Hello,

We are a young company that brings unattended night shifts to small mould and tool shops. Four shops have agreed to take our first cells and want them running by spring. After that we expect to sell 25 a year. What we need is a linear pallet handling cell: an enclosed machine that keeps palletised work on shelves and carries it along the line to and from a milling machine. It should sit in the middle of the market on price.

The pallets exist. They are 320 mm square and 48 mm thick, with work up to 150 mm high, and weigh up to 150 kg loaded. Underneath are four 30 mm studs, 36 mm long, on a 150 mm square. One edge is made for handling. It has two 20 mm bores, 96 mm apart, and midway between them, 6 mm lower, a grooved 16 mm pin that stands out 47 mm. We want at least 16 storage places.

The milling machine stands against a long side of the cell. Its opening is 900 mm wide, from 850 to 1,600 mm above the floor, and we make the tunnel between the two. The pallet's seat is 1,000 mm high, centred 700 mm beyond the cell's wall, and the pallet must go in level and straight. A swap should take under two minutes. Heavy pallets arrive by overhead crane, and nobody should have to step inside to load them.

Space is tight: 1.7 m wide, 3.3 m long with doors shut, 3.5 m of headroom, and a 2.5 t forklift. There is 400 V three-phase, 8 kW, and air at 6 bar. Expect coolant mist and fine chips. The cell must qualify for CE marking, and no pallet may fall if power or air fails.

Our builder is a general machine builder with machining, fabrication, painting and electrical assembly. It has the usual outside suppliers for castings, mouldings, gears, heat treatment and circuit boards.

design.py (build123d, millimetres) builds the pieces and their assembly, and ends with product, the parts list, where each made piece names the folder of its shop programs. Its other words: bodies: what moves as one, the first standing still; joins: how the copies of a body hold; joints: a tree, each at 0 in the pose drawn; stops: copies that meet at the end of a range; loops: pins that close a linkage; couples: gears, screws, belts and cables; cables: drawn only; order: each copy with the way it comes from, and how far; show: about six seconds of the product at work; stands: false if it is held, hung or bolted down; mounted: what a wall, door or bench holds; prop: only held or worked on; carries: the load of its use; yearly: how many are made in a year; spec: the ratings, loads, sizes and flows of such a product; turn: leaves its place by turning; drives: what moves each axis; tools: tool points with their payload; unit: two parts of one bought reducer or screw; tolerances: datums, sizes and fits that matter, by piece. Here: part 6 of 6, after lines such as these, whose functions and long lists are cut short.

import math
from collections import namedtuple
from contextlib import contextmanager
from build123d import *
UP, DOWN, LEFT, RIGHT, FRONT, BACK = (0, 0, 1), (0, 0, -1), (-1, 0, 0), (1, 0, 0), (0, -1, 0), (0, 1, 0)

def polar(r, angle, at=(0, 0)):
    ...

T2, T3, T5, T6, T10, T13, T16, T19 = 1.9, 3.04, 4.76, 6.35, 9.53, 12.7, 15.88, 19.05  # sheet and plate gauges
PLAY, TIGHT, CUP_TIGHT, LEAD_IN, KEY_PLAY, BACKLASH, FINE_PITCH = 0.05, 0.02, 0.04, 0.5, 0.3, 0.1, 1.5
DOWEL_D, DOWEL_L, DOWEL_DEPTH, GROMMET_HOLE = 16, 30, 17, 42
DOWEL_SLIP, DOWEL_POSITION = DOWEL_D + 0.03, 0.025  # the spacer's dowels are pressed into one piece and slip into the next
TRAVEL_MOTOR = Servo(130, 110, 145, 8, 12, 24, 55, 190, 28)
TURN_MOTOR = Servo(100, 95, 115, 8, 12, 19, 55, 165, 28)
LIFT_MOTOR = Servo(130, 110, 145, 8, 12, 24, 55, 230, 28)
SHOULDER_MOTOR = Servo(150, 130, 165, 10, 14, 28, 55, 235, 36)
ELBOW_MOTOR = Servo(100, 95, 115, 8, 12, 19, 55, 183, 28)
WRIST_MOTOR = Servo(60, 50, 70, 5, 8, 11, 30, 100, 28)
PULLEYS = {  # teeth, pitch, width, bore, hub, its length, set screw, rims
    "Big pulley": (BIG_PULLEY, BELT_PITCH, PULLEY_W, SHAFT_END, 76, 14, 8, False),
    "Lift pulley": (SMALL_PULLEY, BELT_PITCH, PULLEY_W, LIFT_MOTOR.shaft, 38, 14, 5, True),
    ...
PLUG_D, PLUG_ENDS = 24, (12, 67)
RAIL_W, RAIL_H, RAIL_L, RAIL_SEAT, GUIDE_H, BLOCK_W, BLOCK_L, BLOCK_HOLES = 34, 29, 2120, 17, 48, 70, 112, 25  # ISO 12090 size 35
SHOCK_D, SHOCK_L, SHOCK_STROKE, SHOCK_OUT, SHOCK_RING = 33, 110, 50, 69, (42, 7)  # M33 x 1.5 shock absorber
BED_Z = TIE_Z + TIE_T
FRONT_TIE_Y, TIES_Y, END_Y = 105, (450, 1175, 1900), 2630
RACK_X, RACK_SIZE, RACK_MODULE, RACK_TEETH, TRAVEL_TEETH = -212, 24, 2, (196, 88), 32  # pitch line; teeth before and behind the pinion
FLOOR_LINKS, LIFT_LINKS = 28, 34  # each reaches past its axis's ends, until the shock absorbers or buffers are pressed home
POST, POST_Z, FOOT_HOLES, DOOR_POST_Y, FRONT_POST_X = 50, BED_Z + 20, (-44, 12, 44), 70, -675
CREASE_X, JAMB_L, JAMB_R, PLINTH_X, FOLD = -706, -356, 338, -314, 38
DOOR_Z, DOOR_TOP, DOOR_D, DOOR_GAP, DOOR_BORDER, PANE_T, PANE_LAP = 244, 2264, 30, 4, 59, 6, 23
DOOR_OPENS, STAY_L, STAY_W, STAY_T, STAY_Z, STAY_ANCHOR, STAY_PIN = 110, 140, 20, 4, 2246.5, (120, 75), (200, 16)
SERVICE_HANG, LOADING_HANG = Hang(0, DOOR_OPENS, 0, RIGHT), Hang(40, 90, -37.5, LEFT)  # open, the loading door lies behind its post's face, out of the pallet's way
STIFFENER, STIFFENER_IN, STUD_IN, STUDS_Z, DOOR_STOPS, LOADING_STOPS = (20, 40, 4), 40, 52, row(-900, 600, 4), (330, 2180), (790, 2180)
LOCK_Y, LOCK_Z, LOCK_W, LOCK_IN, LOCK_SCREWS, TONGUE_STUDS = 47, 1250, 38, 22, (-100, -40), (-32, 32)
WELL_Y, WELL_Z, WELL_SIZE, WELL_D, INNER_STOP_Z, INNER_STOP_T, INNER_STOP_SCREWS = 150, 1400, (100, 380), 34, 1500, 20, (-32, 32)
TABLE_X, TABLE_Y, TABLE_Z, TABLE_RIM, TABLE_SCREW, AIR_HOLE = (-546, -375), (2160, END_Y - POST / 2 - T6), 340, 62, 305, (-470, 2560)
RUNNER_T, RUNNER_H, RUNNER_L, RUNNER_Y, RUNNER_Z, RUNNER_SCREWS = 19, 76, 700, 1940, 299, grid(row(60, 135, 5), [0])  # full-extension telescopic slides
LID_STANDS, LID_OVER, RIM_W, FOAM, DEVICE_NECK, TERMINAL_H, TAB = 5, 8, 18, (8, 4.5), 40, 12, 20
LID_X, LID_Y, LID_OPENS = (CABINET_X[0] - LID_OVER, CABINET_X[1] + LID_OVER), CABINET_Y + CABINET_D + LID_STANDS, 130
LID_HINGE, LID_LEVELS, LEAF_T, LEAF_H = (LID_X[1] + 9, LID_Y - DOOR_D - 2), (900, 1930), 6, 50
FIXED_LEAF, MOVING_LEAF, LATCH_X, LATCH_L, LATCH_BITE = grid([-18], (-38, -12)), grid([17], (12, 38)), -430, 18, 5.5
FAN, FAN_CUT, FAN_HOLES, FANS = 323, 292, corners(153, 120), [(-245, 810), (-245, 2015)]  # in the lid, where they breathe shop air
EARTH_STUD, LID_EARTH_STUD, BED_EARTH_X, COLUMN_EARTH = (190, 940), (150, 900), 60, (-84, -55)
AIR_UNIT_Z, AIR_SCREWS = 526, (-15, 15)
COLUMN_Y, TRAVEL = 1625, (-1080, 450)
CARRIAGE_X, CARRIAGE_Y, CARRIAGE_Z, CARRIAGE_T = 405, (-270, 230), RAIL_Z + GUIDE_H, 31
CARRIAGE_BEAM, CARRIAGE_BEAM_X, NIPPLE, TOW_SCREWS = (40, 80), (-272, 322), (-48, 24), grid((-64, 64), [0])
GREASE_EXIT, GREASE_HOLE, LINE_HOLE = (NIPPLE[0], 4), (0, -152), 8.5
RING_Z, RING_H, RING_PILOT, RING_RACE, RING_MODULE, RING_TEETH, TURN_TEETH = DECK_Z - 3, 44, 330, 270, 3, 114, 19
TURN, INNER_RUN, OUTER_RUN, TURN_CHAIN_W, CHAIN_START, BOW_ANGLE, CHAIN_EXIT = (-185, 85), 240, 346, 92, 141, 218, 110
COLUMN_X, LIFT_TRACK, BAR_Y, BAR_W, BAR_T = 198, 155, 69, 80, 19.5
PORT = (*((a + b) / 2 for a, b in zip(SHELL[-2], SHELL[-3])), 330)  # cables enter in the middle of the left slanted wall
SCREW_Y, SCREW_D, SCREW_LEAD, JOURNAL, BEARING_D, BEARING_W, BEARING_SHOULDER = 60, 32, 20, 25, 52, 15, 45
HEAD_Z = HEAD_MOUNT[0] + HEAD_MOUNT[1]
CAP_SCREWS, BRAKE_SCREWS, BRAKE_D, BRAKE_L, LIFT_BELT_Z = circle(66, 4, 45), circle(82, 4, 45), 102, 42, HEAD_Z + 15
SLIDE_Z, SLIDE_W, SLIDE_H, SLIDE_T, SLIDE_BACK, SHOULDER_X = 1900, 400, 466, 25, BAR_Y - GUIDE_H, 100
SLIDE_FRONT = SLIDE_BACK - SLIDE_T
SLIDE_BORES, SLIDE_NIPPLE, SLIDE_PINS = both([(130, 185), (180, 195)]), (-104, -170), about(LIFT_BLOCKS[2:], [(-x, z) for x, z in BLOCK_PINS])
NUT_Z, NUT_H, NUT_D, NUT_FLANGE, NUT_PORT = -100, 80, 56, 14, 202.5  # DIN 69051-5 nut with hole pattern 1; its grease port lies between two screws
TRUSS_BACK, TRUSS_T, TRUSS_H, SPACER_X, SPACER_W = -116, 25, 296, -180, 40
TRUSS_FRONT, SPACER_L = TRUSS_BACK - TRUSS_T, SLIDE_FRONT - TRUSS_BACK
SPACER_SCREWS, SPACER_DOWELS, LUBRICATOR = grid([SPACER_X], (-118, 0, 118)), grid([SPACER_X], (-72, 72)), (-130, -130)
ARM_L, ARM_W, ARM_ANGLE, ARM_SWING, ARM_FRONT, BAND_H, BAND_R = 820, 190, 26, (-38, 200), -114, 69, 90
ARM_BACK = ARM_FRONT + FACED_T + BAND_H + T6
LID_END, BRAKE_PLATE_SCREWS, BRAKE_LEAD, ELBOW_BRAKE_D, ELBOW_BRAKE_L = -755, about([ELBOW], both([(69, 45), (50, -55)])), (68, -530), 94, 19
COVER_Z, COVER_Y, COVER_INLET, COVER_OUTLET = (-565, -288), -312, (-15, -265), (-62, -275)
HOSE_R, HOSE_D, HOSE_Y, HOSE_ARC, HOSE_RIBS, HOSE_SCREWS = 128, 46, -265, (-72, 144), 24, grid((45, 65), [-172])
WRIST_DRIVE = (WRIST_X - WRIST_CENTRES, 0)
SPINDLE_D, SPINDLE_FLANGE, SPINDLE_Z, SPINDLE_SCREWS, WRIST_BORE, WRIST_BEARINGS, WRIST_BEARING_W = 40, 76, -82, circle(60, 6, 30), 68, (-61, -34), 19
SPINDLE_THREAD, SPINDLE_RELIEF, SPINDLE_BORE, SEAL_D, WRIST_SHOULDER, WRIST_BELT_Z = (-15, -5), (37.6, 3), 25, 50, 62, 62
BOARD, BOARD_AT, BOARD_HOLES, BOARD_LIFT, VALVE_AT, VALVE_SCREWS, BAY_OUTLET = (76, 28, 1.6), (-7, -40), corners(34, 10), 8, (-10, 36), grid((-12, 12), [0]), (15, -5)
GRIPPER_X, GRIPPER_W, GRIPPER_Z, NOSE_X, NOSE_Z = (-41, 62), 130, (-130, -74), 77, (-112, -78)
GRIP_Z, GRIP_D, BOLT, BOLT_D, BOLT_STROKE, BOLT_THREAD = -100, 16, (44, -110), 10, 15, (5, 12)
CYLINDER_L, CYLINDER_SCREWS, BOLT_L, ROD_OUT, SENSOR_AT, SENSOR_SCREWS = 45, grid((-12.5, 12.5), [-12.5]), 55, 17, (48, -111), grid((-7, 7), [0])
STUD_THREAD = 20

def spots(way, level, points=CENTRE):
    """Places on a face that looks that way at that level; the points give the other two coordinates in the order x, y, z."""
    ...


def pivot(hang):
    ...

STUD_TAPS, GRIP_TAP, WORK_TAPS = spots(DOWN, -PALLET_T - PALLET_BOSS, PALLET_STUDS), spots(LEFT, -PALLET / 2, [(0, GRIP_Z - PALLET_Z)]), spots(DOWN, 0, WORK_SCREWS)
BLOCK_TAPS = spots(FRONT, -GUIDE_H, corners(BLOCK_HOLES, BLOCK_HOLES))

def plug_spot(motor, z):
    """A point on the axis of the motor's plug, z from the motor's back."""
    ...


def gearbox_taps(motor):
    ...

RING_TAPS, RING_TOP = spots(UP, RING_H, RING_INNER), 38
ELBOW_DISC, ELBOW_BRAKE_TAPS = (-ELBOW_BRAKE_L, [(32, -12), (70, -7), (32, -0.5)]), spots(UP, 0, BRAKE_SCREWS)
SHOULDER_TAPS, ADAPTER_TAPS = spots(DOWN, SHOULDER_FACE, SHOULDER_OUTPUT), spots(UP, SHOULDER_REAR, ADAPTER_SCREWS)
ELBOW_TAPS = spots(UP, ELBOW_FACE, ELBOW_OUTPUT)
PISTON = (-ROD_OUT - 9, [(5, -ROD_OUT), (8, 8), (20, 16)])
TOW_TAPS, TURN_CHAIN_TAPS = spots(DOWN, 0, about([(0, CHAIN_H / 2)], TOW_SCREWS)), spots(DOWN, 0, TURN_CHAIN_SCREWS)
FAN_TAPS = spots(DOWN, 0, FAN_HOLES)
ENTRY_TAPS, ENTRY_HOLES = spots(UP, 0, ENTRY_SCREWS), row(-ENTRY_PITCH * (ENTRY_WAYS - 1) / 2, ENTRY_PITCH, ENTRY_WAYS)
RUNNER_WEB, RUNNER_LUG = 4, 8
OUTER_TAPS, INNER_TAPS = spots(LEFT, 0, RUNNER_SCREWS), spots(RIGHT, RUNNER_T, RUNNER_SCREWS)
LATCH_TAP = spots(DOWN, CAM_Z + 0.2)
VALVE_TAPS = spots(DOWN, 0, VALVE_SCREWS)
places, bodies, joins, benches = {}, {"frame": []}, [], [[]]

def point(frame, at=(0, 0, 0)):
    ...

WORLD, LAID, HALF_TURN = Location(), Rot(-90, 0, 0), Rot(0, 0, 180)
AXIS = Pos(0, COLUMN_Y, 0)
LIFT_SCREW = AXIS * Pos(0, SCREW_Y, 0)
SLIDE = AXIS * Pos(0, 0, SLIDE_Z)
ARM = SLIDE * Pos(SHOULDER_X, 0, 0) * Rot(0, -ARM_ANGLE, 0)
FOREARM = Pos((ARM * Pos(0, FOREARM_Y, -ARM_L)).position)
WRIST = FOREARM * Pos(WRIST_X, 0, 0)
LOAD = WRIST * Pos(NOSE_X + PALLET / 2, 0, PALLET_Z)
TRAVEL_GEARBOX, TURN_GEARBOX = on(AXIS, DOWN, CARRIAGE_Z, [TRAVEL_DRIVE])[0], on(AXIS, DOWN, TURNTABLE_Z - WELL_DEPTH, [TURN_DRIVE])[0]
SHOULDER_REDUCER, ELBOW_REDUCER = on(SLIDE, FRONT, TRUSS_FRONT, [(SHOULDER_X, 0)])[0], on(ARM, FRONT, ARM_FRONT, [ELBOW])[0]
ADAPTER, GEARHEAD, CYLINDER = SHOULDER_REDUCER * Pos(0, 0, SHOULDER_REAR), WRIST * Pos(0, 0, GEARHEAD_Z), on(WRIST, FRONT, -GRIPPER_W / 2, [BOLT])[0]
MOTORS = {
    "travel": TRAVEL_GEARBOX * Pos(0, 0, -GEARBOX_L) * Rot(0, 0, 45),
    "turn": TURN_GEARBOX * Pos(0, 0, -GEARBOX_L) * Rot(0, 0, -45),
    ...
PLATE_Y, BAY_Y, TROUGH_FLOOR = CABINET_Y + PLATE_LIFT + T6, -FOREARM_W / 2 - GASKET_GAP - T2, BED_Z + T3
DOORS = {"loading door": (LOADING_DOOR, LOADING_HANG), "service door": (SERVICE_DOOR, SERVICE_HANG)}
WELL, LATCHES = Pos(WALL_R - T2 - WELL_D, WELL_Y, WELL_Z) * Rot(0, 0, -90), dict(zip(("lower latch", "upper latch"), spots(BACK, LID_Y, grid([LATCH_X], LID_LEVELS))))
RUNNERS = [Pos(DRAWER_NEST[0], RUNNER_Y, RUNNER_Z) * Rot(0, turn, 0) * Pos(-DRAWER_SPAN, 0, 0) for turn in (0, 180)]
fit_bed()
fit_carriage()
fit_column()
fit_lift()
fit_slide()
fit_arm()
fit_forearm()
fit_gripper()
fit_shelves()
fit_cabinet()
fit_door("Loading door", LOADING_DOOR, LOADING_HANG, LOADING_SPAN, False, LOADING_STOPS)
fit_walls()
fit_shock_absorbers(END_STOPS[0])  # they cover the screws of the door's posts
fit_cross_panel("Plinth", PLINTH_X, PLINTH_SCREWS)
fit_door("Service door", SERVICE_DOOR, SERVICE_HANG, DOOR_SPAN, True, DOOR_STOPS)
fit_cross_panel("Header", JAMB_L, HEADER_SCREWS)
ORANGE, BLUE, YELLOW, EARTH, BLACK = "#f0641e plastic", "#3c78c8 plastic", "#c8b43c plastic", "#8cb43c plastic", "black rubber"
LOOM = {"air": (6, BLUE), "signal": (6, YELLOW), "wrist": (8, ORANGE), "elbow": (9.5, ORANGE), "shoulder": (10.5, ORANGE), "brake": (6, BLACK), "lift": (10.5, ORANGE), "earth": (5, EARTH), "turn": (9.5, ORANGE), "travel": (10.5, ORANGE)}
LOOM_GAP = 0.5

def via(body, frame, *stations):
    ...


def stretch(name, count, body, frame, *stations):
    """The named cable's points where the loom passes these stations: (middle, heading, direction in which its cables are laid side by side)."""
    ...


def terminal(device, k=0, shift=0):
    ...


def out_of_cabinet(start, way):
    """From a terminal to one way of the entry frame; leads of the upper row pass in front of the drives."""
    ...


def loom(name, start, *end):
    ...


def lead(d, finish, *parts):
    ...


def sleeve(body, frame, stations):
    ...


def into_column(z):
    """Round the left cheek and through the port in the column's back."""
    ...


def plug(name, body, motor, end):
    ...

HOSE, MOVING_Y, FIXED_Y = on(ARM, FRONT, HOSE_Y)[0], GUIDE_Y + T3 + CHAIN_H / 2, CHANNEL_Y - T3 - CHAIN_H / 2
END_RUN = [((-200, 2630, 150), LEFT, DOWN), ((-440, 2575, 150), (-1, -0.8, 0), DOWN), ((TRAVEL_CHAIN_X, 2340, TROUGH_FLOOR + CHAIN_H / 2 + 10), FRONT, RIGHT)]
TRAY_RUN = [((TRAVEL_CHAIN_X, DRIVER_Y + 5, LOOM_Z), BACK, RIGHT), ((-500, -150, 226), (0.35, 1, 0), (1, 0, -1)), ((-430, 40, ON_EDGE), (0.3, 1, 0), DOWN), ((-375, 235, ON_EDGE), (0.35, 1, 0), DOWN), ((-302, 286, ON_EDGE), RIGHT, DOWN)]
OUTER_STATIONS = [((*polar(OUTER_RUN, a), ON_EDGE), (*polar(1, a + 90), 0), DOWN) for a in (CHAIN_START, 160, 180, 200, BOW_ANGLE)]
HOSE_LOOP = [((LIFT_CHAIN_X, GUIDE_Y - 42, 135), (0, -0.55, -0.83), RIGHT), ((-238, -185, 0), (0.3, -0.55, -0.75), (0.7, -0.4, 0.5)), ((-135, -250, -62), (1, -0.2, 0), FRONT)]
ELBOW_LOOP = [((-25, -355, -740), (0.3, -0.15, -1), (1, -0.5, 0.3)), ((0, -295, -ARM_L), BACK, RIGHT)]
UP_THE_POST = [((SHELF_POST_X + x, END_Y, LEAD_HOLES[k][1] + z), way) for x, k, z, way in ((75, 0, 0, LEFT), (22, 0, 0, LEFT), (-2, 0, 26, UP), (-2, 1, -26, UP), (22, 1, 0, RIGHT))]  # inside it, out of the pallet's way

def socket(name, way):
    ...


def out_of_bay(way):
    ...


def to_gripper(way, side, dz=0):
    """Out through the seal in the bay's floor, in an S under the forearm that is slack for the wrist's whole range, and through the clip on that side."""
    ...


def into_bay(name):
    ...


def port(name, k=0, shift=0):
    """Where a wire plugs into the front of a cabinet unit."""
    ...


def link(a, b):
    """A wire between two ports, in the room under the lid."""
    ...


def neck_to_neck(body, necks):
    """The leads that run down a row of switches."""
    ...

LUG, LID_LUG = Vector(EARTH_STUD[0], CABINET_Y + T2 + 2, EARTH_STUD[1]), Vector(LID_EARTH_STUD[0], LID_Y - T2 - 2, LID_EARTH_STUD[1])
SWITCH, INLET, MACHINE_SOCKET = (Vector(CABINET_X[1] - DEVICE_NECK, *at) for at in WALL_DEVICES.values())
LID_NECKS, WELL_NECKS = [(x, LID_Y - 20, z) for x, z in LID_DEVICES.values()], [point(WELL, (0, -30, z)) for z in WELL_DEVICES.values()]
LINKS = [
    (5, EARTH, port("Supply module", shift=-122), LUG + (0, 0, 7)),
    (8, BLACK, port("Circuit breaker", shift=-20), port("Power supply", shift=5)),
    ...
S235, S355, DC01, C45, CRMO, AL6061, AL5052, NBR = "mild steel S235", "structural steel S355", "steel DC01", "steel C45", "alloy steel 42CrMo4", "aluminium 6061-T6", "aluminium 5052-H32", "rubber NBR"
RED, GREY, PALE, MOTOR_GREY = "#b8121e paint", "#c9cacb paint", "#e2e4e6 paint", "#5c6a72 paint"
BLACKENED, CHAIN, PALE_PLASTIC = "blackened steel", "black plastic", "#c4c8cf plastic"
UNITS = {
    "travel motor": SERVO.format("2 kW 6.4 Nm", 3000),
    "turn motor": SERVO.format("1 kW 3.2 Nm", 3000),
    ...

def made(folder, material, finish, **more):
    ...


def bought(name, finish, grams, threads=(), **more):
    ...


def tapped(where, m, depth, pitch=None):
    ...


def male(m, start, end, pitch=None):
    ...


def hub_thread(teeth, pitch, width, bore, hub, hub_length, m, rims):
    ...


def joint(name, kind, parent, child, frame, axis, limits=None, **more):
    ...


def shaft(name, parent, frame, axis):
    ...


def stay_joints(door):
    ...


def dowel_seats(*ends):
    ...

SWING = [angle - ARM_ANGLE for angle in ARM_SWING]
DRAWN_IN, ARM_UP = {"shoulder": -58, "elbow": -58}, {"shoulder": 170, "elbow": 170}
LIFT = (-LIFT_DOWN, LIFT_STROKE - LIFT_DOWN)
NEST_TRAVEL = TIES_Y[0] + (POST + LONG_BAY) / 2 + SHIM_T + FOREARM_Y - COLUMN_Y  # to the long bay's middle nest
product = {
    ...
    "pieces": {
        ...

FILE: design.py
        "Cover side": made("cover_side", DC01, RED),
        "Hose bracket": made("hose_bracket", DC01, RED),
        "Elbow motor plate": made("elbow_motor_plate", S235, "zinc steel"),
        "Wrist motor plate": made("wrist_motor_plate", S235, "zinc steel"),
        "Forearm": made("forearm", AL6061, RED),
        "Gearhead cap": made("gearhead_cap", AL6061, "aluminium"),
        "Forearm lid": made("forearm_lid", AL6061, RED),
        "Bay cover": made("bay_cover", DC01, RED),
        "Bay gasket": made("bay_gasket", NBR, BLACK),
        "Well cover": made("well_cover", DC01, RED),
        "Well gasket": made("well_gasket", NBR, BLACK),
        "Gripper board": made("gripper_board", "FR4", "green plastic"),
        "Wrist spindle": made("wrist_spindle", CRMO, BLACKENED, threads=male(SPINDLE_D, *SPINDLE_THREAD, FINE_PITCH)),
        "Gripper": made("gripper", C45, BLACKENED),
        "Carrying pin": made("carrying_pin", CRMO, "steel"),
        "Lock bolt": made("lock_bolt", CRMO, "steel"),
        "Cranked bracket": made("cranked_bracket", S235, RED),

        "Rail": bought("profile rail size 35, 2120 long", "#3a3a38 paint", 13400),
        "Guide block": bought("ball guide block size 35, preloaded, with wipers", "steel", 1150, tapped(BLOCK_TAPS, 8, 12)),
        "Rack": bought("hardened gear rack, module 2, 24 x 24", "steel", 7200),
        "Travel motor": bought(UNITS["travel motor"], MOTOR_GREY, 6375),
        "Travel rotor": bought(UNITS["travel motor"], "steel", 2125),
        "Turn motor": bought(UNITS["turn motor"], MOTOR_GREY, 3600),
        "Turn rotor": bought(UNITS["turn motor"], "steel", 1200),
        "Lift motor": bought(UNITS["lift motor"], MOTOR_GREY, 8625),
        "Lift rotor": bought(UNITS["lift motor"], "steel", 2875),
        "Shoulder motor": bought(UNITS["shoulder motor"], MOTOR_GREY, 11625),
        "Shoulder rotor": bought(UNITS["shoulder motor"], "steel", 3875),
        "Elbow motor": bought(UNITS["elbow motor"], MOTOR_GREY, 4200),
        "Elbow rotor": bought(UNITS["elbow motor"], "steel", 1400),
        "Wrist motor": bought(UNITS["wrist motor"], MOTOR_GREY, 975),
        "Wrist rotor": bought(UNITS["wrist motor"], "steel", 325),
        "Travel gearbox": bought(UNITS["travel gearbox"], BLACKENED, 5200, tapped(gearbox_taps(TRAVEL_MOTOR), 8, 22)),
        "Travel gearbox shaft": bought(UNITS["travel gearbox"], "steel", 2200),
        "Travel sun wheel": bought(UNITS["travel gearbox"], "steel", 450),
        "Turn gearbox": bought(UNITS["turn gearbox"], BLACKENED, 5200, tapped(gearbox_taps(TURN_MOTOR), 8, 22)),
        "Turn gearbox shaft": bought(UNITS["turn gearbox"], "steel", 2200),
        "Turn sun wheel": bought(UNITS["turn gearbox"], "steel", 450),
        "Slewing outer ring": bought(UNITS["slewing ring"], BLACKENED, 9300),
        "Slewing inner ring": bought(UNITS["slewing ring"], "steel", 8600, tapped(RING_TAPS, 12, 26)),
        "Ball screw": bought(UNITS["ball screw"], "steel", 11800, male(JOURNAL, HEAD_Z - 2, LIFT_BELT_Z, FINE_PITCH)),
        "Ball nut": bought(UNITS["ball screw"], "steel", 1400),
        "Screw brake": bought(UNITS["brake"], "black paint", 2000),
        "Brake disc": bought(UNITS["brake"], "steel", 350),
        "Elbow brake": bought(UNITS["elbow brake"], "black paint", 800, tapped(ELBOW_BRAKE_TAPS, 5, 12)),
        "Elbow brake disc": bought(UNITS["elbow brake"], "steel", 150),
        "Head bearing inner": bought(UNITS["7205"], "steel", 60),
        "Head bearing outer": bought(UNITS["7205"], "steel", 70),
        "Foot bearing inner": bought(UNITS["6205"], "steel", 55),
        "Foot bearing outer": bought(UNITS["6205"], "steel", 75),
        "Screw locknut": bought("precision locknut M25 x 1.5", BLACKENED, 55, tapped(spots(UP, 12), JOURNAL, 12, FINE_PITCH)),
        "Shoulder reducer": bought(UNITS["shoulder reducer"], "steel", 14000, tapped(ADAPTER_TAPS, 8, 18)),
        "Shoulder flange": bought(UNITS["shoulder reducer"], "steel", 12000, tapped(SHOULDER_TAPS, 12, 24)),
        "Shoulder input gear": bought(UNITS["shoulder reducer"], "steel", 600),
        "Elbow reducer": bought(UNITS["elbow reducer"], "steel", 4800),
        "Elbow flange": bought(UNITS["elbow reducer"], "steel", 4200, tapped(ELBOW_TAPS, 10, 20)),
        "Elbow input shaft": bought(UNITS["elbow reducer"], "steel", 400),
        "Wrist gearhead": bought(UNITS["gearhead"], "steel", 450),
        "Flexspline": bought(UNITS["gearhead"], "steel", 950),
        "Wave generator": bought(UNITS["gearhead"], "steel", 550),
        "Input bearing inner": bought(UNITS["3804"], "steel", 12),
        "Input bearing outer": bought(UNITS["3804"], "steel", 14),
        "Wrist bearing cone": bought(UNITS["32008"], "steel", 180),
        "Wrist bearing cup": bought(UNITS["32008"], "steel", 95),
        "Wrist seal": bought("radial shaft seal 50 x 68 x 7, NBR", BLACK, 18),
        "Wrist locknut": bought("precision locknut M40 x 1.5", BLACKENED, 70, tapped(spots(UP, 9), SPINDLE_D, 9, FINE_PITCH)),
        "Big pulley": bought("timing pulley HTD 5M, 52 teeth, bore 19", BLACKENED, 1800, hub_thread(*PULLEYS["Big pulley"])),
        "Lift pulley": bought("timing pulley HTD 5M, 26 teeth, bore 24", BLACKENED, 250, hub_thread(*PULLEYS["Lift pulley"])),
        "Elbow pulley": bought("timing pulley HTD 5M, 26 teeth, bore 19", BLACKENED, 300, hub_thread(*PULLEYS["Elbow pulley"])),
        "Gearhead pulley": bought("timing pulley HTD 3M, 48 teeth, bore 14", "aluminium", 55, hub_thread(*PULLEYS["Gearhead pulley"])),
        "Wrist pulley": bought("timing pulley HTD 3M, 24 teeth, bore 11", "aluminium", 15, hub_thread(*PULLEYS["Wrist pulley"])),
        "Lift belt": bought("toothed belt HTD 475-5M-25", BLACK, 45, material="rubber CR"),
        "Elbow belt": bought("toothed belt HTD 950-5M-25", BLACK, 90, material="rubber CR"),
        "Wrist belt": bought("toothed belt HTD 291-3M-9", BLACK, 6, material="rubber CR"),
        "Lock cylinder": bought(UNITS["cylinder"], "black paint", 130),
        "Lock piston": bought(UNITS["cylinder"], "steel", 30, male(5, -ROD_OUT, PISTON[0])),
        "Floor chain": bought(f"energy chain 100 x 26, R 93, {FLOOR_LINKS} links: lying run with fixed end", CHAIN, 1200),
        "Floor chain end": bought(f"energy chain 100 x 26, R 93, {FLOOR_LINKS} links: towed end with flange", CHAIN, 200, tapped(TOW_TAPS, 5, 8)),
        "Turn chain": bought("energy chain 82 x 25 that bends both ways, R 53, 20 links: outer run with fixed end", CHAIN, 550, tapped(TURN_CHAIN_TAPS, 5, 5)),
        "Turn chain end": bought("energy chain 82 x 25 that bends both ways, R 53, 20 links: inner run with moving end", CHAIN, 500),
        "Lift chain": bought(f"energy chain 52 x 26, R 93, {LIFT_LINKS} links: standing run with fixed end", CHAIN, 900),
        "Lift chain end": bought(f"energy chain 52 x 26, R 93, {LIFT_LINKS} links: moving end", CHAIN, 130),
        "Ribbed hose": bought("round energy chain 46 with end clamp", CHAIN, 450),
        "Hose elbow": bought("flanged conduit elbow NW 48", "aluminium", 160),
        "Grommet": bought("open grommet 36 x 42 x 2", BLACK, 5, material=NBR),
        "Table grommet": bought("open grommet 36 x 42 x 3", BLACK, 6, material=NBR),
        "Line grommet": bought("open grommet 4.5 x 8.5 x 6", BLACK, 1, material=NBR),
        "Cord grip": bought("split snap-in cord grip 42, cable clamp for three leads", BLACK, 10, material=NBR),
        "Outlet seal": bought("snap-in multiple seal 19, cable gland for four leads", BLACK, 4, material=NBR),
        "Cable clip": bought("rubber-lined cable clamp 8, DIN 3016", "zinc steel", 5),
        "Tray spacer": bought("spacer sleeve 16 x 6.6 x 49", "zinc steel", 64),
        "Buffer": bought("polyurethane buffer 40 x 60 with M8 stud", "black plastic", 80, male(8, 0, -16)),
        "Long buffer": bought("polyurethane buffer 40 x 80 with M8 stud", "black plastic", 105, male(8, 0, -16)),
        "Turn buffer": bought("polyurethane buffer 30 x 30 with M8 stud", "black plastic", 35, male(8, 0, -16)),
        "Shock absorber": bought("hydraulic shock absorber M33 x 1.5, stroke 50, 330 J", BLACKENED, 640, male(SHOCK_D, SHOCK_RING[1] + 1, SHOCK_RING[1] + 1 - SHOCK_L, FINE_PITCH)),
        "Shock ring": bought("slotted lock ring M33 x 1.5", BLACKENED, 28, tapped(spots(UP, SHOCK_RING[1]), SHOCK_D, SHOCK_RING[1], FINE_PITCH)),
        "Levelling foot": bought("levelling foot M16, pad 60", "zinc steel", 240, male(16, 8, 52)),
        "Anchor foot": bought("levelling foot M16, pad 60 with fixing lug", "zinc steel", 420, male(16, 8, 52)),
        "Grease nipple": bought("grease nipple DIN 71412 M8", "brass", 8, male(8, 0, -6)),
        "Lubricator": bought("single-point lubricator 15 cm3, M8", "white plastic", 45, male(8, 0, -10)),
        "Filter fan": bought("filter fan 323 x 323, 24 V 60 W", PALE_PLASTIC, 3200, tapped(FAN_TAPS, 4, 10)),
        "Outlet filter": bought("outlet filter 323 x 323", PALE_PLASTIC, 700, tapped(FAN_TAPS, 4, 10)),
        "Servo drive": bought("servo drive 560 V DC, 9 A, 27 A peak, with safe torque off and brake output", "dark grey plastic", 2800),
        "Supply module": bought("drive supply module 400 V 10 kW with fuses, filter and braking resistor", "dark grey plastic", 6000),
        "Motion controller": bought("motion controller 24 V 20 W with inputs and outputs", "dark grey plastic", 1200),
        "Safety relay": bought("programmable two-channel safety relay 24 V with monitored manual reset, speed monitor, and outputs for torque-off, brake and door magnets", "yellow plastic", 400),
        "Power supply": bought("power supply 400 V to 24 V 20 A with four fused outputs", "dark grey plastic", 1300),
        "Circuit breaker": bought("circuit breaker 400 V C20, three poles", "dark grey plastic", 380),
        "Cable entry": bought("cable entry frame with strain relief, 13 ways", "black plastic", 120, tapped(ENTRY_TAPS, 5, 14)),
        "Main switch": bought("main switch 400 V 20 A, three poles, lockable", "black plastic", 200, male(22, 0, -DEVICE_NECK, FINE_PITCH)),
        "Stop button": bought("emergency stop button 24 V, two break contacts", "red plastic", 70, male(22, 0, -DEVICE_NECK, FINE_PITCH)),
        "Reset button": bought("push button 24 V with lamp, one make contact", BLUE, 45, male(22, 0, -DEVICE_NECK, FINE_PITCH)),
        "Door button": bought("push button 24 V with lamp, one make contact", "white plastic", 45, male(22, 0, -DEVICE_NECK, FINE_PITCH)),
        "Mode switch": bought("key switch 24 V, two positions, two contacts", "black plastic", 70, male(22, 0, -DEVICE_NECK, FINE_PITCH)),
        "Pendant socket": bought("signal connector 24 V, 17 poles, with bridging plug", "zinc steel", 80, male(22, 0, -DEVICE_NECK, FINE_PITCH)),
        "Machine socket": bought("signal connector 24 V, 17 poles", "zinc steel", 70, male(22, 0, -DEVICE_NECK, FINE_PITCH)),
        "Inner stop": bought("emergency stop button 24 V in a slim box, two break contacts", "red plastic", 90),
        "Mains inlet": bought("power connector 400 V 30 A, five poles", "zinc steel", 120, male(22, 0, -DEVICE_NECK, FINE_PITCH)),
        "Panel nut": bought("ring nut M22 x 1.5", "black plastic", 3, tapped(spots(UP, 6), 22, 6, FINE_PITCH)),
        "Fixed leaf": bought(UNITS["hinge"], "black paint", 170),
        "Moving leaf": bought(UNITS["hinge"], "black paint", 110),
        "Lid latch": bought(UNITS["latch"], "chrome", 40, male(22, 0, -LATCH_L, FINE_PITCH)),
        "Latch insert": bought(UNITS["latch"], "chrome", 20, tapped(LATCH_TAP, 6, 14)),
        "Latch cam": bought("cranked cam for a quarter-turn latch", "zinc steel", 25),
        "Lid gasket": bought("self-adhesive EPDM foam strip 8 x 4.5", BLACK, 25, material="foam"),
        "Interlock": bought("guard interlock 24 V, magnetic locking, two channels, with escape release", "black plastic", 450),
        "Lock tongue": bought("armature for guard interlock", "zinc steel", 200),
        "Stay bracket": bought(UNITS["stay"], "zinc steel", 160),
        "Stay arm": bought(UNITS["stay"], "zinc steel", 120),
        "Stay link": bought(UNITS["stay"], "zinc steel", 95),
        "Stay shoe": bought(UNITS["stay"], "zinc steel", 70),
        "Outer runner": bought(UNITS["runners"], "zinc steel", 1900, tapped(OUTER_TAPS, 6, RUNNER_WEB)),
        "Middle runner": bought(UNITS["runners"], "zinc steel", 1700),
        "Inner runner": bought(UNITS["runners"], "zinc steel", 1400, tapped(INNER_TAPS, 6, 10)),
        "Air unit": bought("air service unit G1/4 with gauge, 6 bar", "aluminium", 900),
        "Gripper valve": bought("3/2 solenoid valve 24 V 1 W with piped exhaust", "black plastic", 45, tapped(VALVE_TAPS, 4, 9)),
        "Pallet sensor": bought("inductive sensor 24 V, flat, 4 mm on all metals", "black plastic", 15),
        "Pivot bush": bought("flanged plain bearing 10 x 12 x 18", "bronze", 6),
        "Pivot pin": {"bought": "ISO2338 10x40"},
        "Dowel": {"bought": "ISO2338 16x30"},
        "Locating pin": {"bought": "ISO2338 8x16"},
        "Flange pin": {"bought": "ISO2338 6x12"},
        "Clinch stud": {"bought": "STUD M5x18", "finish": RED},
        "Short clinch stud": {"bought": "STUD M5x12"},
        "Clinch nut": {"bought": "CLINCH M6"},
        "Plate standoff": {"bought": "STANDOFF M5x20"},
        "Board standoff": {"bought": "STANDOFF M3x8"},
        "Nut M5": {"bought": "ISO4032 M5"},
        "Nut M16": {"bought": "ISO4032 M16"},
        "Pallet": bought("zero-point pallet 320 x 320", "aluminium", 11700, tapped(STUD_TAPS, 12, 26) + tapped(GRIP_TAP, 10, 24), prop=True),
        "Pallet stud": bought("zero-point clamping stud M12", BLACKENED, 160, male(12, -4, -STUD_THREAD), prop=True),
        "Gripping pin": bought("pallet gripping pin M10", BLACKENED, 70, male(10, -3, -STUD_THREAD), prop=True),
        "Workpiece": bought("workpiece, a finned aluminium block", "aluminium", 43200, tapped(WORK_TAPS, 10, 25), prop=True),
        "Earth stud": {"bought": "STUD M5x18"},
        "Earth lug": bought("earth ring lug M5 with serrated lock washer", "brass", 3),
        "Button screw M4x10": {"bought": "ISO7380 M4x10"},
        "Button screw M5x8": {"bought": "ISO7380 M5x8"},
        "Button screw M5x10": {"bought": "ISO7380 M5x10"},
        "Button screw M5x12": {"bought": "ISO7380 M5x12"},
        "Button screw M6x12": {"bought": "ISO7380 M6x12"},
        "Button screw M6x20": {"bought": "ISO7380 M6x20"},
        "Button screw M6x25": {"bought": "ISO7380 M6x25"},
        "Cap screw M3x6": {"bought": "ISO4762 M3x6", "finish": BLACKENED},
        "Cap screw M4x16": {"bought": "ISO4762 M4x16", "finish": BLACKENED},
        "Cap screw M4x25": {"bought": "ISO4762 M4x25", "finish": BLACKENED},
        "Cap screw M4x55": {"bought": "ISO4762 M4x55", "finish": BLACKENED},
        "Cap screw M5x10": {"bought": "ISO4762 M5x10", "finish": BLACKENED},
        "Cap screw M5x12": {"bought": "ISO4762 M5x12", "finish": BLACKENED},
        "Cap screw M5x14": {"bought": "ISO4762 M5x14", "finish": BLACKENED},
        "Cap screw M5x25": {"bought": "ISO4762 M5x25", "finish": BLACKENED},
        "Cap screw M5x50": {"bought": "ISO4762 M5x50", "finish": BLACKENED},
        "Cap screw M6x30": {"bought": "ISO4762 M6x30", "finish": BLACKENED},
        "Cap screw M6x50": {"bought": "ISO4762 M6x50", "finish": BLACKENED},
        "Cap screw M6x60": {"bought": "ISO4762 M6x60", "finish": BLACKENED},
        "Cap screw M8x12": {"bought": "ISO4762 M8x12", "finish": BLACKENED},
        "Cap screw M8x16": {"bought": "ISO4762 M8x16", "finish": BLACKENED},
        "Cap screw M8x20": {"bought": "ISO4762 M8x20", "finish": BLACKENED},
        "Cap screw M8x25": {"bought": "ISO4762 M8x25", "finish": BLACKENED},
        "Cap screw M8x30": {"bought": "ISO4762 M8x30", "finish": BLACKENED},
        "Cap screw M8x35": {"bought": "ISO4762 M8x35", "finish": BLACKENED},
        "Cap screw M8x50": {"bought": "ISO4762 M8x50", "finish": BLACKENED},
        "Cap screw M8x60": {"bought": "ISO4762 M8x60", "finish": BLACKENED},
        "Cap screw M8x80": {"bought": "ISO4762 M8x80", "finish": BLACKENED},
        "Cap screw M10x30": {"bought": "ISO4762 M10x30", "finish": BLACKENED},
        "Cap screw M10x40": {"bought": "ISO4762 M10x40", "finish": BLACKENED},
        "Cap screw M10x45": {"bought": "ISO4762 M10x45", "finish": BLACKENED},
        "Cap screw M10x100": {"bought": "ISO4762 M10x100", "finish": BLACKENED},
        "Cap screw M12x35": {"bought": "ISO4762 M12x35", "finish": BLACKENED},
        "Cap screw M12x40": {"bought": "ISO4762 M12x40", "finish": BLACKENED},
        "Cap screw M12x55": {"bought": "ISO4762 M12x55", "finish": BLACKENED},
        "Cap screw M12x160": {"bought": "ISO4762 M12x160", "finish": BLACKENED},
        "Rail screw M8x35": {"bought": "ISO4762 M8x35"},
        "Set screw M3x5": {"bought": "ISO4026 M3x5"},
        "Set screw M4x6": {"bought": "ISO4026 M4x6"},
        "Set screw M5x8": {"bought": "ISO4026 M5x8"},
        "Set screw M6x8": {"bought": "ISO4026 M6x8"},
        "Set screw M6x10": {"bought": "ISO4026 M6x10"},
        "Set screw M8x25": {"bought": "ISO4026 M8x25"},
        "Work screw M10x50": {"bought": "ISO4762 M10x50", "prop": True},
    },
    "bodies": bodies,
    # The pallet "rests" on the two pins that enter it, and the lock bolt keeps it there
    # Screws on the moving axes go in with medium thread locker, which no join names
    "joins": joins,
    "joints": [
        joint("travel", "slide", "frame", "carriage", AXIS * Pos(0, 0, CARRIAGE_Z), BACK, TRAVEL, after=DRAWN_IN),
        joint("turn", "hinge", "carriage", "column", AXIS * Pos(0, 0, RING_Z + RING_H / 2), UP, TURN, after=DRAWN_IN),
        joint("lift", "slide", "column", "slide", SLIDE * Pos(0, SLIDE_BACK, 0), UP, LIFT, after=ARM_UP),
        joint("shoulder", "hinge", "slide", "arm", SHOULDER_REDUCER, FRONT, SWING),
        joint("elbow", "hinge", "arm", "forearm", ELBOW_REDUCER, BACK, SWING),
        joint("wrist", "hinge", "forearm", "gripper", WRIST * Pos(0, 0, WRIST_BEARINGS[1]), UP, (-90, 55)),  # with a workpiece that fills the pallet, the controller stops at 50
        joint("lock", "slide", "gripper", "lock bolt", CYLINDER, FRONT, (0, BOLT_STROKE)),
        shaft("travel pinion", "carriage", TRAVEL_GEARBOX, UP),
        shaft("travel rotor", "carriage", MOTORS["travel"], UP),
        shaft("turn pinion", "column", TURN_GEARBOX, UP),
        shaft("turn rotor", "column", MOTORS["turn"], UP),
        shaft("lift screw", "column", LIFT_SCREW * Pos(0, 0, HEAD_Z), UP),
        shaft("lift rotor", "column", MOTORS["lift"], UP),
        shaft("shoulder rotor", "slide", MOTORS["shoulder"], FRONT),
        shaft("elbow input", "arm", ELBOW_REDUCER, BACK),
        shaft("elbow rotor", "arm", MOTORS["elbow"], BACK),
        shaft("wrist input", "forearm", GEARHEAD, UP),
        shaft("wrist rotor", "forearm", MOTORS["wrist"], UP),
        *(joint(door, "hinge", "frame", door, frame * Pos(*pivot(hang), DOOR_Z), DOWN, (0, hang.opens), holds_by=[f"Stay arm-{k}", f"Stay link-{k}"]) for k, (door, (frame, hang)) in enumerate(DOORS.items(), 1)),
        *(hinge for door in DOORS for hinge in stay_joints(door)),
        joint("drawer runners", "slide", "frame", "drawer runners", RUNNERS[0], BACK, (0, RUNNER_L / 2), after={"loading door": LOADING_HANG.opens}, holds_by=["Outer runner-1", "Middle runner-1"]),
        joint("drawer", "slide", "drawer runners", "drawer", RUNNERS[0], BACK, (0, RUNNER_L / 2), after={"loading door": LOADING_HANG.opens}, holds_by=["Middle runner-1", "Inner runner-1"]),
        joint("cabinet lid", "hinge", "frame", "cabinet lid", Pos(*LID_HINGE, LID_LEVELS[0]), DOWN, (0, LID_OPENS), after=dict.fromkeys(LATCHES, 90), holds_by="hand"),
        *(joint(latch, "hinge", "cabinet lid", latch, at, BACK, (0, 90), holds_by=[f"Lid latch-{k}", f"Latch insert-{k}"]) for k, (latch, at) in enumerate(LATCHES.items(), 1)),
    ],
    "loops": [{"between": [f"{door} stay link", door], "at": point(frame * Pos(hang.shoe, 0, 0), (*STAY_PIN, STAY_Z)), "axis": UP} for door, (frame, hang) in DOORS.items()],
    # Past the ends of the travel there are 50 mm for the shock absorbers (2 x 330 J for 830 kg at 1 m/s with the drive pushing), and past the lift's 25 for its buffers
    "stops": [
        {"joint": "travel", "at": TRAVEL[0], "between": ["Carriage plate-1", "Shock absorber-3"]},
        {"joint": "travel", "at": TRAVEL[1], "between": ["Carriage plate-1", "Shock absorber-1"]},
        *({"joint": "turn", "at": limit, "between": ["Turn dog-1", f"Turn buffer-{k}"]} for k, limit in enumerate(TURN, 1)),
        {"joint": "lift", "at": LIFT[0], "between": ["Long buffer-1", "Stop yoke-1"]},
        {"joint": "lift", "at": LIFT[1], "between": ["Buffer-1", "Top stop-1"]},
        *({"joint": "drawer runners", "at": at, "between": ["Middle runner-1", "Outer runner-1"]} for at in (0, RUNNER_L / 2)),
        *({"joint": "drawer", "at": at, "between": ["Inner runner-1", "Middle runner-1"]} for at in (0, RUNNER_L / 2)),
        *({"joint": door, "at": hang.opens, "between": [f"Stay link-{k}", f"Stay arm-{k}"]} for k, (door, (_, hang)) in enumerate(DOORS.items(), 1)),
        {"joint": "lock", "at": 0, "between": ["Lock piston-1", "Lock cylinder-1"]},
        {"joint": "lock", "at": BOLT_STROKE, "between": ["Lock piston-1", "Lock cylinder-1"]},
        {"joint": "loading door", "at": 0, "between": ["Lock tongue-1", "Interlock-1"]},
        {"joint": "service door", "at": 0, "between": ["Lock tongue-2", "Interlock-2"]},
        {"joint": "cabinet lid", "at": LID_OPENS, "between": ["Cabinet lid-1", "Fixed leaf-1"]},
    ],
    "couples": [
        {"follows": "travel pinion", "drive": "travel", "ratio": -360 / (math.pi * RACK_MODULE * TRAVEL_TEETH), "between": ["Travel pinion-1", "Rack-1"]},
        {"follows": "travel rotor", "drive": "travel pinion", "ratio": 10, "between": ["Travel sun wheel-1", "Travel gearbox shaft-1"], "unit": True},
        {"follows": "turn pinion", "drive": "turn", "ratio": RING_TEETH / TURN_TEETH, "between": ["Turn pinion-1", "Slewing outer ring-1"]},
        {"follows": "turn rotor", "drive": "turn pinion", "ratio": 25, "between": ["Turn sun wheel-1", "Turn gearbox shaft-1"], "unit": True},
        {"follows": "lift screw", "drive": "lift", "ratio": -360 / SCREW_LEAD, "between": ["Ball screw-1", "Ball nut-1"], "unit": True},
        {"follows": "lift rotor", "drive": "lift screw", "between": ["Lift pulley-1", "Big pulley-1"], "belt": "Lift belt-1"},
        {"follows": "shoulder rotor", "drive": "shoulder", "ratio": 201, "between": ["Shoulder input gear-1", "Shoulder flange-1"], "unit": True},
        {"follows": "elbow input", "drive": "elbow", "ratio": 101, "between": ["Elbow input shaft-1", "Elbow flange-1"], "unit": True},
        {"follows": "elbow rotor", "drive": "elbow input", "between": ["Elbow pulley-1", "Big pulley-2"], "belt": "Elbow belt-1"},
        {"follows": "wrist input", "drive": "wrist", "ratio": -160, "between": ["Wave generator-1", "Flexspline-1"], "unit": True},
        {"follows": "wrist rotor", "drive": "wrist input", "between": ["Wrist pulley-1", "Gearhead pulley-1"], "belt": "Wrist belt-1"},
    ],
    "drives": [
        {"joint": "travel", "by": ["Travel motor-1", "Travel rotor-1"], "rated": 1800, "peak": 4500, "speed": 1000, "brake": True},  # 6.4 Nm x 10 / 32 mm x 0.9
        {"joint": "turn", "by": ["Turn motor-1", "Turn rotor-1"], "rated": 430, "peak": 1100, "speed": 60, "brake": True},  # 3.2 Nm x 25 x 6 x 0.9
        {"joint": "lift", "by": ["Lift motor-1", "Lift rotor-1"], "rated": 5300, "peak": 12000, "speed": 400, "brake": True},  # 9.5 Nm x 2 x 2 pi / 20 mm x 0.9
        {"joint": "shoulder", "by": ["Shoulder motor-1", "Shoulder rotor-1"], "rated": 2290, "peak": 5700, "speed": 59, "brake": True},  # 14.3 Nm x 201 x 0.8
        {"joint": "elbow", "by": ["Elbow motor-1", "Elbow rotor-1"], "rated": 775, "peak": 1950, "speed": 89, "brake": True},  # 4.8 Nm x 2 x 101 x 0.8
        {"joint": "wrist", "by": ["Wrist motor-1", "Wrist rotor-1"], "rated": 153, "peak": 460, "speed": 56, "brake": True},  # 0.64 Nm x 2 x 160 x 0.75
        {"joint": "lock", "by": ["Lock cylinder-1", "Lock piston-1"], "rated": 120, "peak": 140, "speed": 100},  # 6 bar on the rod side of a 20 piston, less its spring
    ],
    # The enclosure, its two locked doors and the machine at the hatch are the guard of the open lift belt, the pinions and the arm
    "tools": [{"on": "Gripper-1", "at": point(LOAD), "payload_kg": 150}],
    "carries": [{"on": ["Long shelf-3"], "newtons": 4800}, {"on": [f"Nest boss-{k}" for k in range(1, 5)], "newtons": 1600}],  # three full pallets, and one
    "stands": False,  # M12 anchors hold the lugs of the eight outer feet to the shop's floor; they belong to the site and are left out
    "mounted": [f"Anchor foot-{k + 1}" for k in range(len(places["Anchor foot"]))],
    # Supply rails
    #   400 V three-phase, 20 A: mains inlet, main switch, circuit breaker, supply module (fuses, filter) and power supply.
    #   Earth: from the inlet to the cabinet's stud; from there a wire each to lid, bed, column and supply module, and through the drives to each motor.
    #   560 V DC, 18 A: supply module to the six servo drives, each 9 A and 27 A peak.
    #   24 V, 20 A: one fused output of the power supply each to the controller (and through it the gripper board), safety relay, drives' logic and brakes, and fan.
    #   From drive to drive the two DC cores, 24 V, bus and torque-off each run in a lead of their own.
    #   Air, 6 bar: shop hose, air unit, blue hose, gripper valve, lock cylinder; the valve exhausts by a hose under the forearm. It runs only in hoses and bought units, so spec lists no flow
    # Loads, each with its driver and cable
    #   Wrist 0.8 A, elbow 3.5 A, shoulder 8 A, lift 6.5 A, turn 2.4 A, travel 4.5 A, three times that at peak: servo drives 1 to 6;
    #   one orange hybrid cable each carries power, earth, brake and encoder.
    #   Screw brake: safety relay's brake output, black cable. Second elbow brake: drive 2's brake output, by a lead from the motor's plug. Fan: power supply.
    #   Pallet sensor, lock switch and valve: gripper board (lacquered) J2, J3 and J4; its J1 to the controller by the yellow cable.
    # Stop circuit: two channels each to the safety relay, which takes the drives' torque off and drops all brakes
    #   Three emergency stops: in the well by the service door, inside that door, and on the lid by the loading door.
    #   Both interlocks; the relay also feeds their magnets, by the same cables. A door button asks the controller to stop, and the relay frees that door at standstill.
    #   Machine socket: the machine's stop and door contacts in, ours out; unplugged, there is no torque. Its chuck-released and hatch-open signals pass on to the controller.
    #   Torque comes back only when a reset button, outside the guard, is pressed and let go; shutting a door doesn't restore it.
    #   With the mode key at "teach", the enabling switch of a pendant in the socket stands in for the service door, at 250 mm/s.
    "cables": [
        loom("air", via("frame", WORLD, ((AIR_HOLE[0], 2580, AIR_UNIT_Z - 50), DOWN), ((*AIR_HOLE, TABLE_Z), DOWN), ((*AIR_HOLE, 240), DOWN)),
             via("forearm", FOREARM, *into_bay("air"), ((-9, -25, -2), BACK), ((-10, -5, 17), UP), ((VALVE_AT[0], BAY_Y + T2 + 18, VALVE_AT[1] + 2), FRONT))),
        loom("signal", out_of_cabinet(terminal("Motion controller"), 1), via("forearm", FOREARM, *into_bay("signal"), ((0, -10, -23), DOWN), socket("J1", FRONT))),
        loom("wrist", out_of_cabinet(terminal("Servo drive", 0), 2), via("forearm", FOREARM, *into_bay("wrist"), ((*polar(PLUG_D / 2, 235, (WRIST_DRIVE[0] + plug_spot(WRIST_MOTOR, 0)[0], 0)), 0), (0.6, 0.8, 0)))),
        loom("elbow", out_of_cabinet(terminal("Servo drive", 1), 3), via("arm", MOTORS["elbow"], ((-ELBOW_MOTOR.frame / 2 - ELBOW_MOTOR.plug, 0, 32 - ELBOW_MOTOR.length), RIGHT))),
        loom("shoulder", out_of_cabinet(terminal("Servo drive", 2), 4), via("slide", SLIDE, ((-55, -315, -38), (1, -0.7, 0.5))), plug("shoulder", "slide", SHOULDER_MOTOR, 1)),
        loom("brake", out_of_cabinet(terminal("Safety relay", 0, -5), 5), into_column(PORT[2] - 14), via("column", AXIS, ((-62, 135, 298), (0.65, -0.75, 0)), ((*polar(BRAKE_D / 2, 125, (0, SCREW_Y)), 298), (0.6, -0.8, 0)))),
        loom("lift", out_of_cabinet(terminal("Servo drive", 3), 6), into_column(PORT[2] + 12), via("column", AXIS, ((-98, 176, 410), UP), ((-98, 176, 600), UP)), plug("lift", "column", LIFT_MOTOR, 0)),
        loom("earth", out_of_cabinet((tuple(LUG - (4, 0, 6)), BACK), 10), into_column(PORT[2] + 22), via("column", AXIS, ((-112, 165, 420), UP), ((-112, 165, 2100), UP)), via("column", MOTORS["lift"], ((COLUMN_EARTH[0], COLUMN_EARTH[1] + 7, -2), UP))),
        loom("turn", out_of_cabinet(terminal("Servo drive", 4), 7), into_column(PORT[2] - 2), via("column", AXIS, ((-80, 165, 338), (0.8, -0.45, 0.4))), plug("turn", "column", TURN_MOTOR, 1)),
        loom("travel", out_of_cabinet(terminal("Servo drive", 5), 8), via("carriage", AXIS, ((-465, -165, 165), (0.4, 1, -0.1)), ((-425, 0, 160), BACK), ((-410, 230, 160), (0.25, 1, 0)), ((-330, 445, 215), (0.5, 0.6, 0.7))), plug("travel", "carriage", TRAVEL_MOTOR, 1)),
        # Round chain over the loom, where it hangs free
        lead(HOSE_D, BLACK, sleeve("slide", SLIDE, HOSE_LOOP), via("arm", HOSE, ((*polar(HOSE_R, HOSE_ARC[1]), 0), (*polar(1, HOSE_ARC[1] - 90), 0)))),
        lead(28, BLACK, sleeve("arm", ARM, [((*COVER_OUTLET, COVER_Z[0] - 2), DOWN), *ELBOW_LOOP]), via("forearm", FOREARM, ((0, BAY_Y - 2, 0), BACK))),
        # Braided sleeves against chafing, where the motors' cables lie open on the tray and along the end wall
        *(lead(LOOM[name][0] + LOOM_GAP, BLACK, stretch(name, 9, "carriage", AXIS, *TRAY_RUN, OUTER_STATIONS[0])) for name in MOTORS if name != "travel"),
        *(lead(LOOM[name][0] + LOOM_GAP, BLACK, stretch(name, 10, "frame", WORLD, *END_RUN)) for name in MOTORS),
        # Air hose and mains lead to the shop's supplies
        lead(8, BLUE, via("frame", WORLD, ((-515, 2580, AIR_UNIT_Z - 50), DOWN), ((AIR_HOLE[0] - 6, AIR_HOLE[1] + 8, TABLE_Z - 10), DOWN), ((-430, 2615, 100), DOWN), ((-430, 2660, 40), BACK), ((-430, 2820, 4), BACK))),
        lead(16, BLACK, via("frame", WORLD, (INLET + (80, 0, 0), RIGHT), (INLET + (150, 0, -70), DOWN), ((360, 2800, 120), DOWN), ((360, 2910, 8), BACK))),
        # To the machine at the hatch
        lead(10, YELLOW, via("frame", WORLD, (MACHINE_SOCKET + (62, 0, 0), RIGHT), (MACHINE_SOCKET + (112, 0, -50), DOWN), ((322, 2772, 100), DOWN), ((420, 2772, 5), RIGHT), ((500, 2772, 5), RIGHT))),
        # Gripper: valve lead, pallet sensor, lock switch, air to the cylinder
        lead(3, BLACK, via("forearm", FOREARM, socket("J4", BACK), ((-28, -8, 0), UP), ((-24, BAY_Y + T2 + 18, VALVE_AT[1]), FRONT))),

        lead(3, BLACK, via("forearm", FOREARM, socket("J2", BACK)), to_gripper(0, 1), via("gripper", WRIST, ((SENSOR_AT[0] - 14, GRIPPER_W / 2 + 4, SENSOR_AT[1]), RIGHT))),
        lead(3, BLACK, via("forearm", FOREARM, socket("J3", BACK)), to_gripper(1, -1, -2.2), via("gripper", WRIST, ((BOLT[0] - 18, -90, -118), RIGHT))),
        lead(4, BLUE, via("forearm", FOREARM, ((15, BAY_Y + T2 + 18, VALVE_AT[1]), BACK), ((14, 4, 5), DOWN)), to_gripper(2, -1, 1.7), via("gripper", WRIST, ((BOLT[0] - 18, -74, BOLT[1]), RIGHT))),
        # The valve's exhaust leaves the sealed forearm, and opens downward
        lead(4, BLUE, via("forearm", FOREARM, ((3, BAY_Y + T2 + 18, VALVE_AT[1]), BACK), ((4, 2, 5), DOWN), *out_of_bay(3))),
        # Door interlocks
        lead(6, YELLOW, out_of_cabinet(terminal("Safety relay", 0, -11.5), 0), via("frame", WORLD, ((-180, 2598, 70), LEFT), ((-700, 2598, 70), LEFT), *UP_THE_POST, ((-880, END_Y, LOCK_Z - 120), UP))),
        lead(6, YELLOW, out_of_cabinet(terminal("Safety relay", 0, 1.5), 9), via("frame", WORLD, ((300, 2570, 150), RIGHT), ((460, 2400, 90), FRONT), ((460, 260, 90), FRONT), ((380, 140, 170), (-1, -0.3, 1)), ((325, 105, DOOR_STOPS[0]), UP), ((318, DOOR_POST_Y, 500), UP), ((318, DOOR_POST_Y, LOCK_Z - 120), UP))),
        # Controls at the service door, and the stop inside it
        lead(9, YELLOW, out_of_cabinet(terminal("Safety relay", 0, 9.5), 12), via("frame", WORLD, ((300, 2570, 170), RIGHT), ((463, 2400, 106), FRONT), ((463, 330, 106), FRONT), ((455, 215, 230), UP), ((455, 215, 1120), UP), (Vector(WELL_NECKS[-1]) - (0, 0, 11), UP))),
        *neck_to_neck("frame", WELL_NECKS),
        lead(6, YELLOW, via("frame", WORLD, ((JAMB_R - INNER_STOP_T / 2, DOOR_POST_Y, INNER_STOP_Z + 42), UP), ((350, 125, 1620), (1, 0.5, 0)), (Vector(WELL_NECKS[0]) + (0, 0, 11), DOWN))),
        # Controls and earth of the cabinet's lid, each with a hanging loop at the hinge
        lead(7, YELLOW, via("frame", WORLD, (port("Safety relay", shift=8), BACK), ((-20, 2825, 1540), RIGHT), ((150, 2825, 1540), RIGHT), ((215, 2832, 1470), DOWN), ((215, 2832, 1150), DOWN)),
             via("cabinet lid", WORLD, ((165, 2854, 1150), UP), ((165, 2854, 1440), UP), ((105, 2854, LID_NECKS[0][2]), LEFT), (Vector(LID_NECKS[0]) + (11, 0, 0), LEFT))),
        *neck_to_neck("cabinet lid", LID_NECKS),
        lead(5, EARTH, via("frame", WORLD, (LUG - (7, 0, 0), BACK), ((195, 2820, 880), DOWN), ((195, 2825, 740), DOWN)), via("cabinet lid", WORLD, ((150, 2835, 740), UP), (LID_LUG - (0, 0, 7), BACK))),
        # The fan in the lid, with a loop of its own at the hinge
        lead(4, BLUE, via("frame", WORLD, (port("Power supply", shift=-58), BACK), ((90, 2822, 1556), RIGHT), ((160, 2822, 1552), RIGHT), ((224, 2832, 1470), DOWN), ((224, 2832, 1040), DOWN)),
             via("cabinet lid", WORLD, ((165, 2854, 1040), UP), ((110, 2854, 1095), LEFT), ((-190, 2854, 1095), LEFT), ((FANS[0][0], 2852, FANS[0][1] + 145), DOWN))),
        # Earth to the bed
        lead(6, EARTH, out_of_cabinet((tuple(LUG + (4, 0, -6)), BACK), 11), via("frame", WORLD, ((BED_EARTH_X + 7, END_Y, BED_Z + 2), DOWN))),
        # The second elbow brake, from the brake pair in the motor's plug
        lead(4, BLACK, via("arm", ARM, ((ELBOW_BRAKE_D / 2, ARM_BACK - 12, -ARM_L), RIGHT), ((BRAKE_LEAD[0], -45, -780), UP), ((BRAKE_LEAD[0], -60, -570), UP), *(((BRAKE_LEAD[0], y, BRAKE_LEAD[1]), FRONT) for y in (-90, -125)), ((BRAKE_LEAD[0], -170, -480), UP), ((45, -190, -382), (-1, 0, 0.4))), plug("elbow", "arm", ELBOW_MOTOR, 1)),
        # Grease lines: from the nipple under the carriage to the slewing ring, and from the lubricator along the spacer to the ball nut, and from the slide's nipple to a block
        lead(4, BLACK, via("carriage", AXIS, ((NIPPLE[0], -304, CARRIAGE_Z + 64), BACK), ((NIPPLE[0], -286, 150), DOWN), ((NIPPLE[0], -286, CARRIAGE_Z), DOWN), ((-24, -220, 85), (0.35, 1, 0)), ((*GREASE_HOLE, CARRIAGE_Z), UP), ((*GREASE_HOLE, RING_Z), UP))),
        lead(4, BLACK, via("slide", SLIDE, ((LUBRICATOR[0], TRUSS_FRONT + 10, LUBRICATOR[1]), BACK), ((LUBRICATOR[0], TRUSS_BACK, LUBRICATOR[1]), BACK), ((-152, -70, -125), BACK), ((-152, -9, -70), UP), ((-100, -9, 15), RIGHT), ((-60, 15, 12), BACK), ((*polar(43, NUT_PORT, (0, SCREW_Y)), NUT_Z + NUT_H + 7), (*polar(-1, NUT_PORT), 0)))),
        lead(4, BLACK, via("slide", SLIDE, ((SLIDE_NIPPLE[0], SLIDE_FRONT + 6, SLIDE_NIPPLE[1]), BACK), ((SLIDE_NIPPLE[0], SLIDE_BACK - 4, SLIDE_NIPPLE[1]), BACK), ((BLOCK_W / 2 - LIFT_TRACK, 30, SLIDE_NIPPLE[1]), LEFT))),
        # In the cabinet: mains of 2.5 mm2 from inlet to switch, breaker and supply module; earth; machine socket; then the units among themselves
        lead(11, BLACK, via("frame", WORLD, (INLET + (10, 0, 11), UP), (SWITCH + (10, 0, -11), UP))),
        lead(11, BLACK, via("frame", WORLD, (SWITCH, LEFT), (port("Circuit breaker", shift=45) - (0, 25, 0), DOWN))),
        lead(11, BLACK, via("frame", WORLD, terminal("Circuit breaker"), (port("Supply module", shift=130) - (0, 120, 0), DOWN))),
        lead(5, EARTH, via("frame", WORLD, (INLET, LEFT), ((185, 2710, 880), (0.2, -1, 1)), (LUG + (7, 0, 0), FRONT))),
        lead(8, YELLOW, via("frame", WORLD, (MACHINE_SOCKET, LEFT), ((172, 2745, 740), UP), ((208, 2730, 1050), UP), ((208, 2730, 1400), UP), ((160, 2730, 1450), LEFT), ((0, 2730, 1450), LEFT), ((-38, 2730, 1520), UP), (port("Safety relay", shift=-50) + (22.5, -26, 0), LEFT))),
        *(lead(d, finish, link(a, b)) for d, finish, a, b in LINKS),
    ],
    "tolerances": {
        "Slide plate": dowel_seats((DOWEL_DEPTH / 2, DOWEL_D)),
        "Spacer": dowel_seats((DOWEL_DEPTH / 2, DOWEL_D), (SPACER_L - DOWEL_DEPTH / 2, DOWEL_SLIP)),
        "Truss plate": dowel_seats((TRUSS_T / 2, DOWEL_SLIP)),
    },
    "order": benches[0],
    "show": [
        {"move": {**DRAWN_IN, "lift": 60}, "seconds": 1},
        {"move": {"wrist": -20, "turn": -90, "lift": -600}, "seconds": 1.2},
        {"move": {**ARM_UP, "wrist": 0}, "seconds": 1.8},
        {"move": {"travel": NEST_TRAVEL, "turn": -180, "lift": -800}, "seconds": 1.2},
        {"move": {"shoulder": 135.3, "elbow": 135.3}, "seconds": 0.8},
        {"move": {"lift": -855}, "seconds": 0.4},
        {"move": {"lock": BOLT_STROKE}, "seconds": 0.2},
    ],
    "spec": {"grams": 2200000, "volts": 400, "watts": 8000},
}
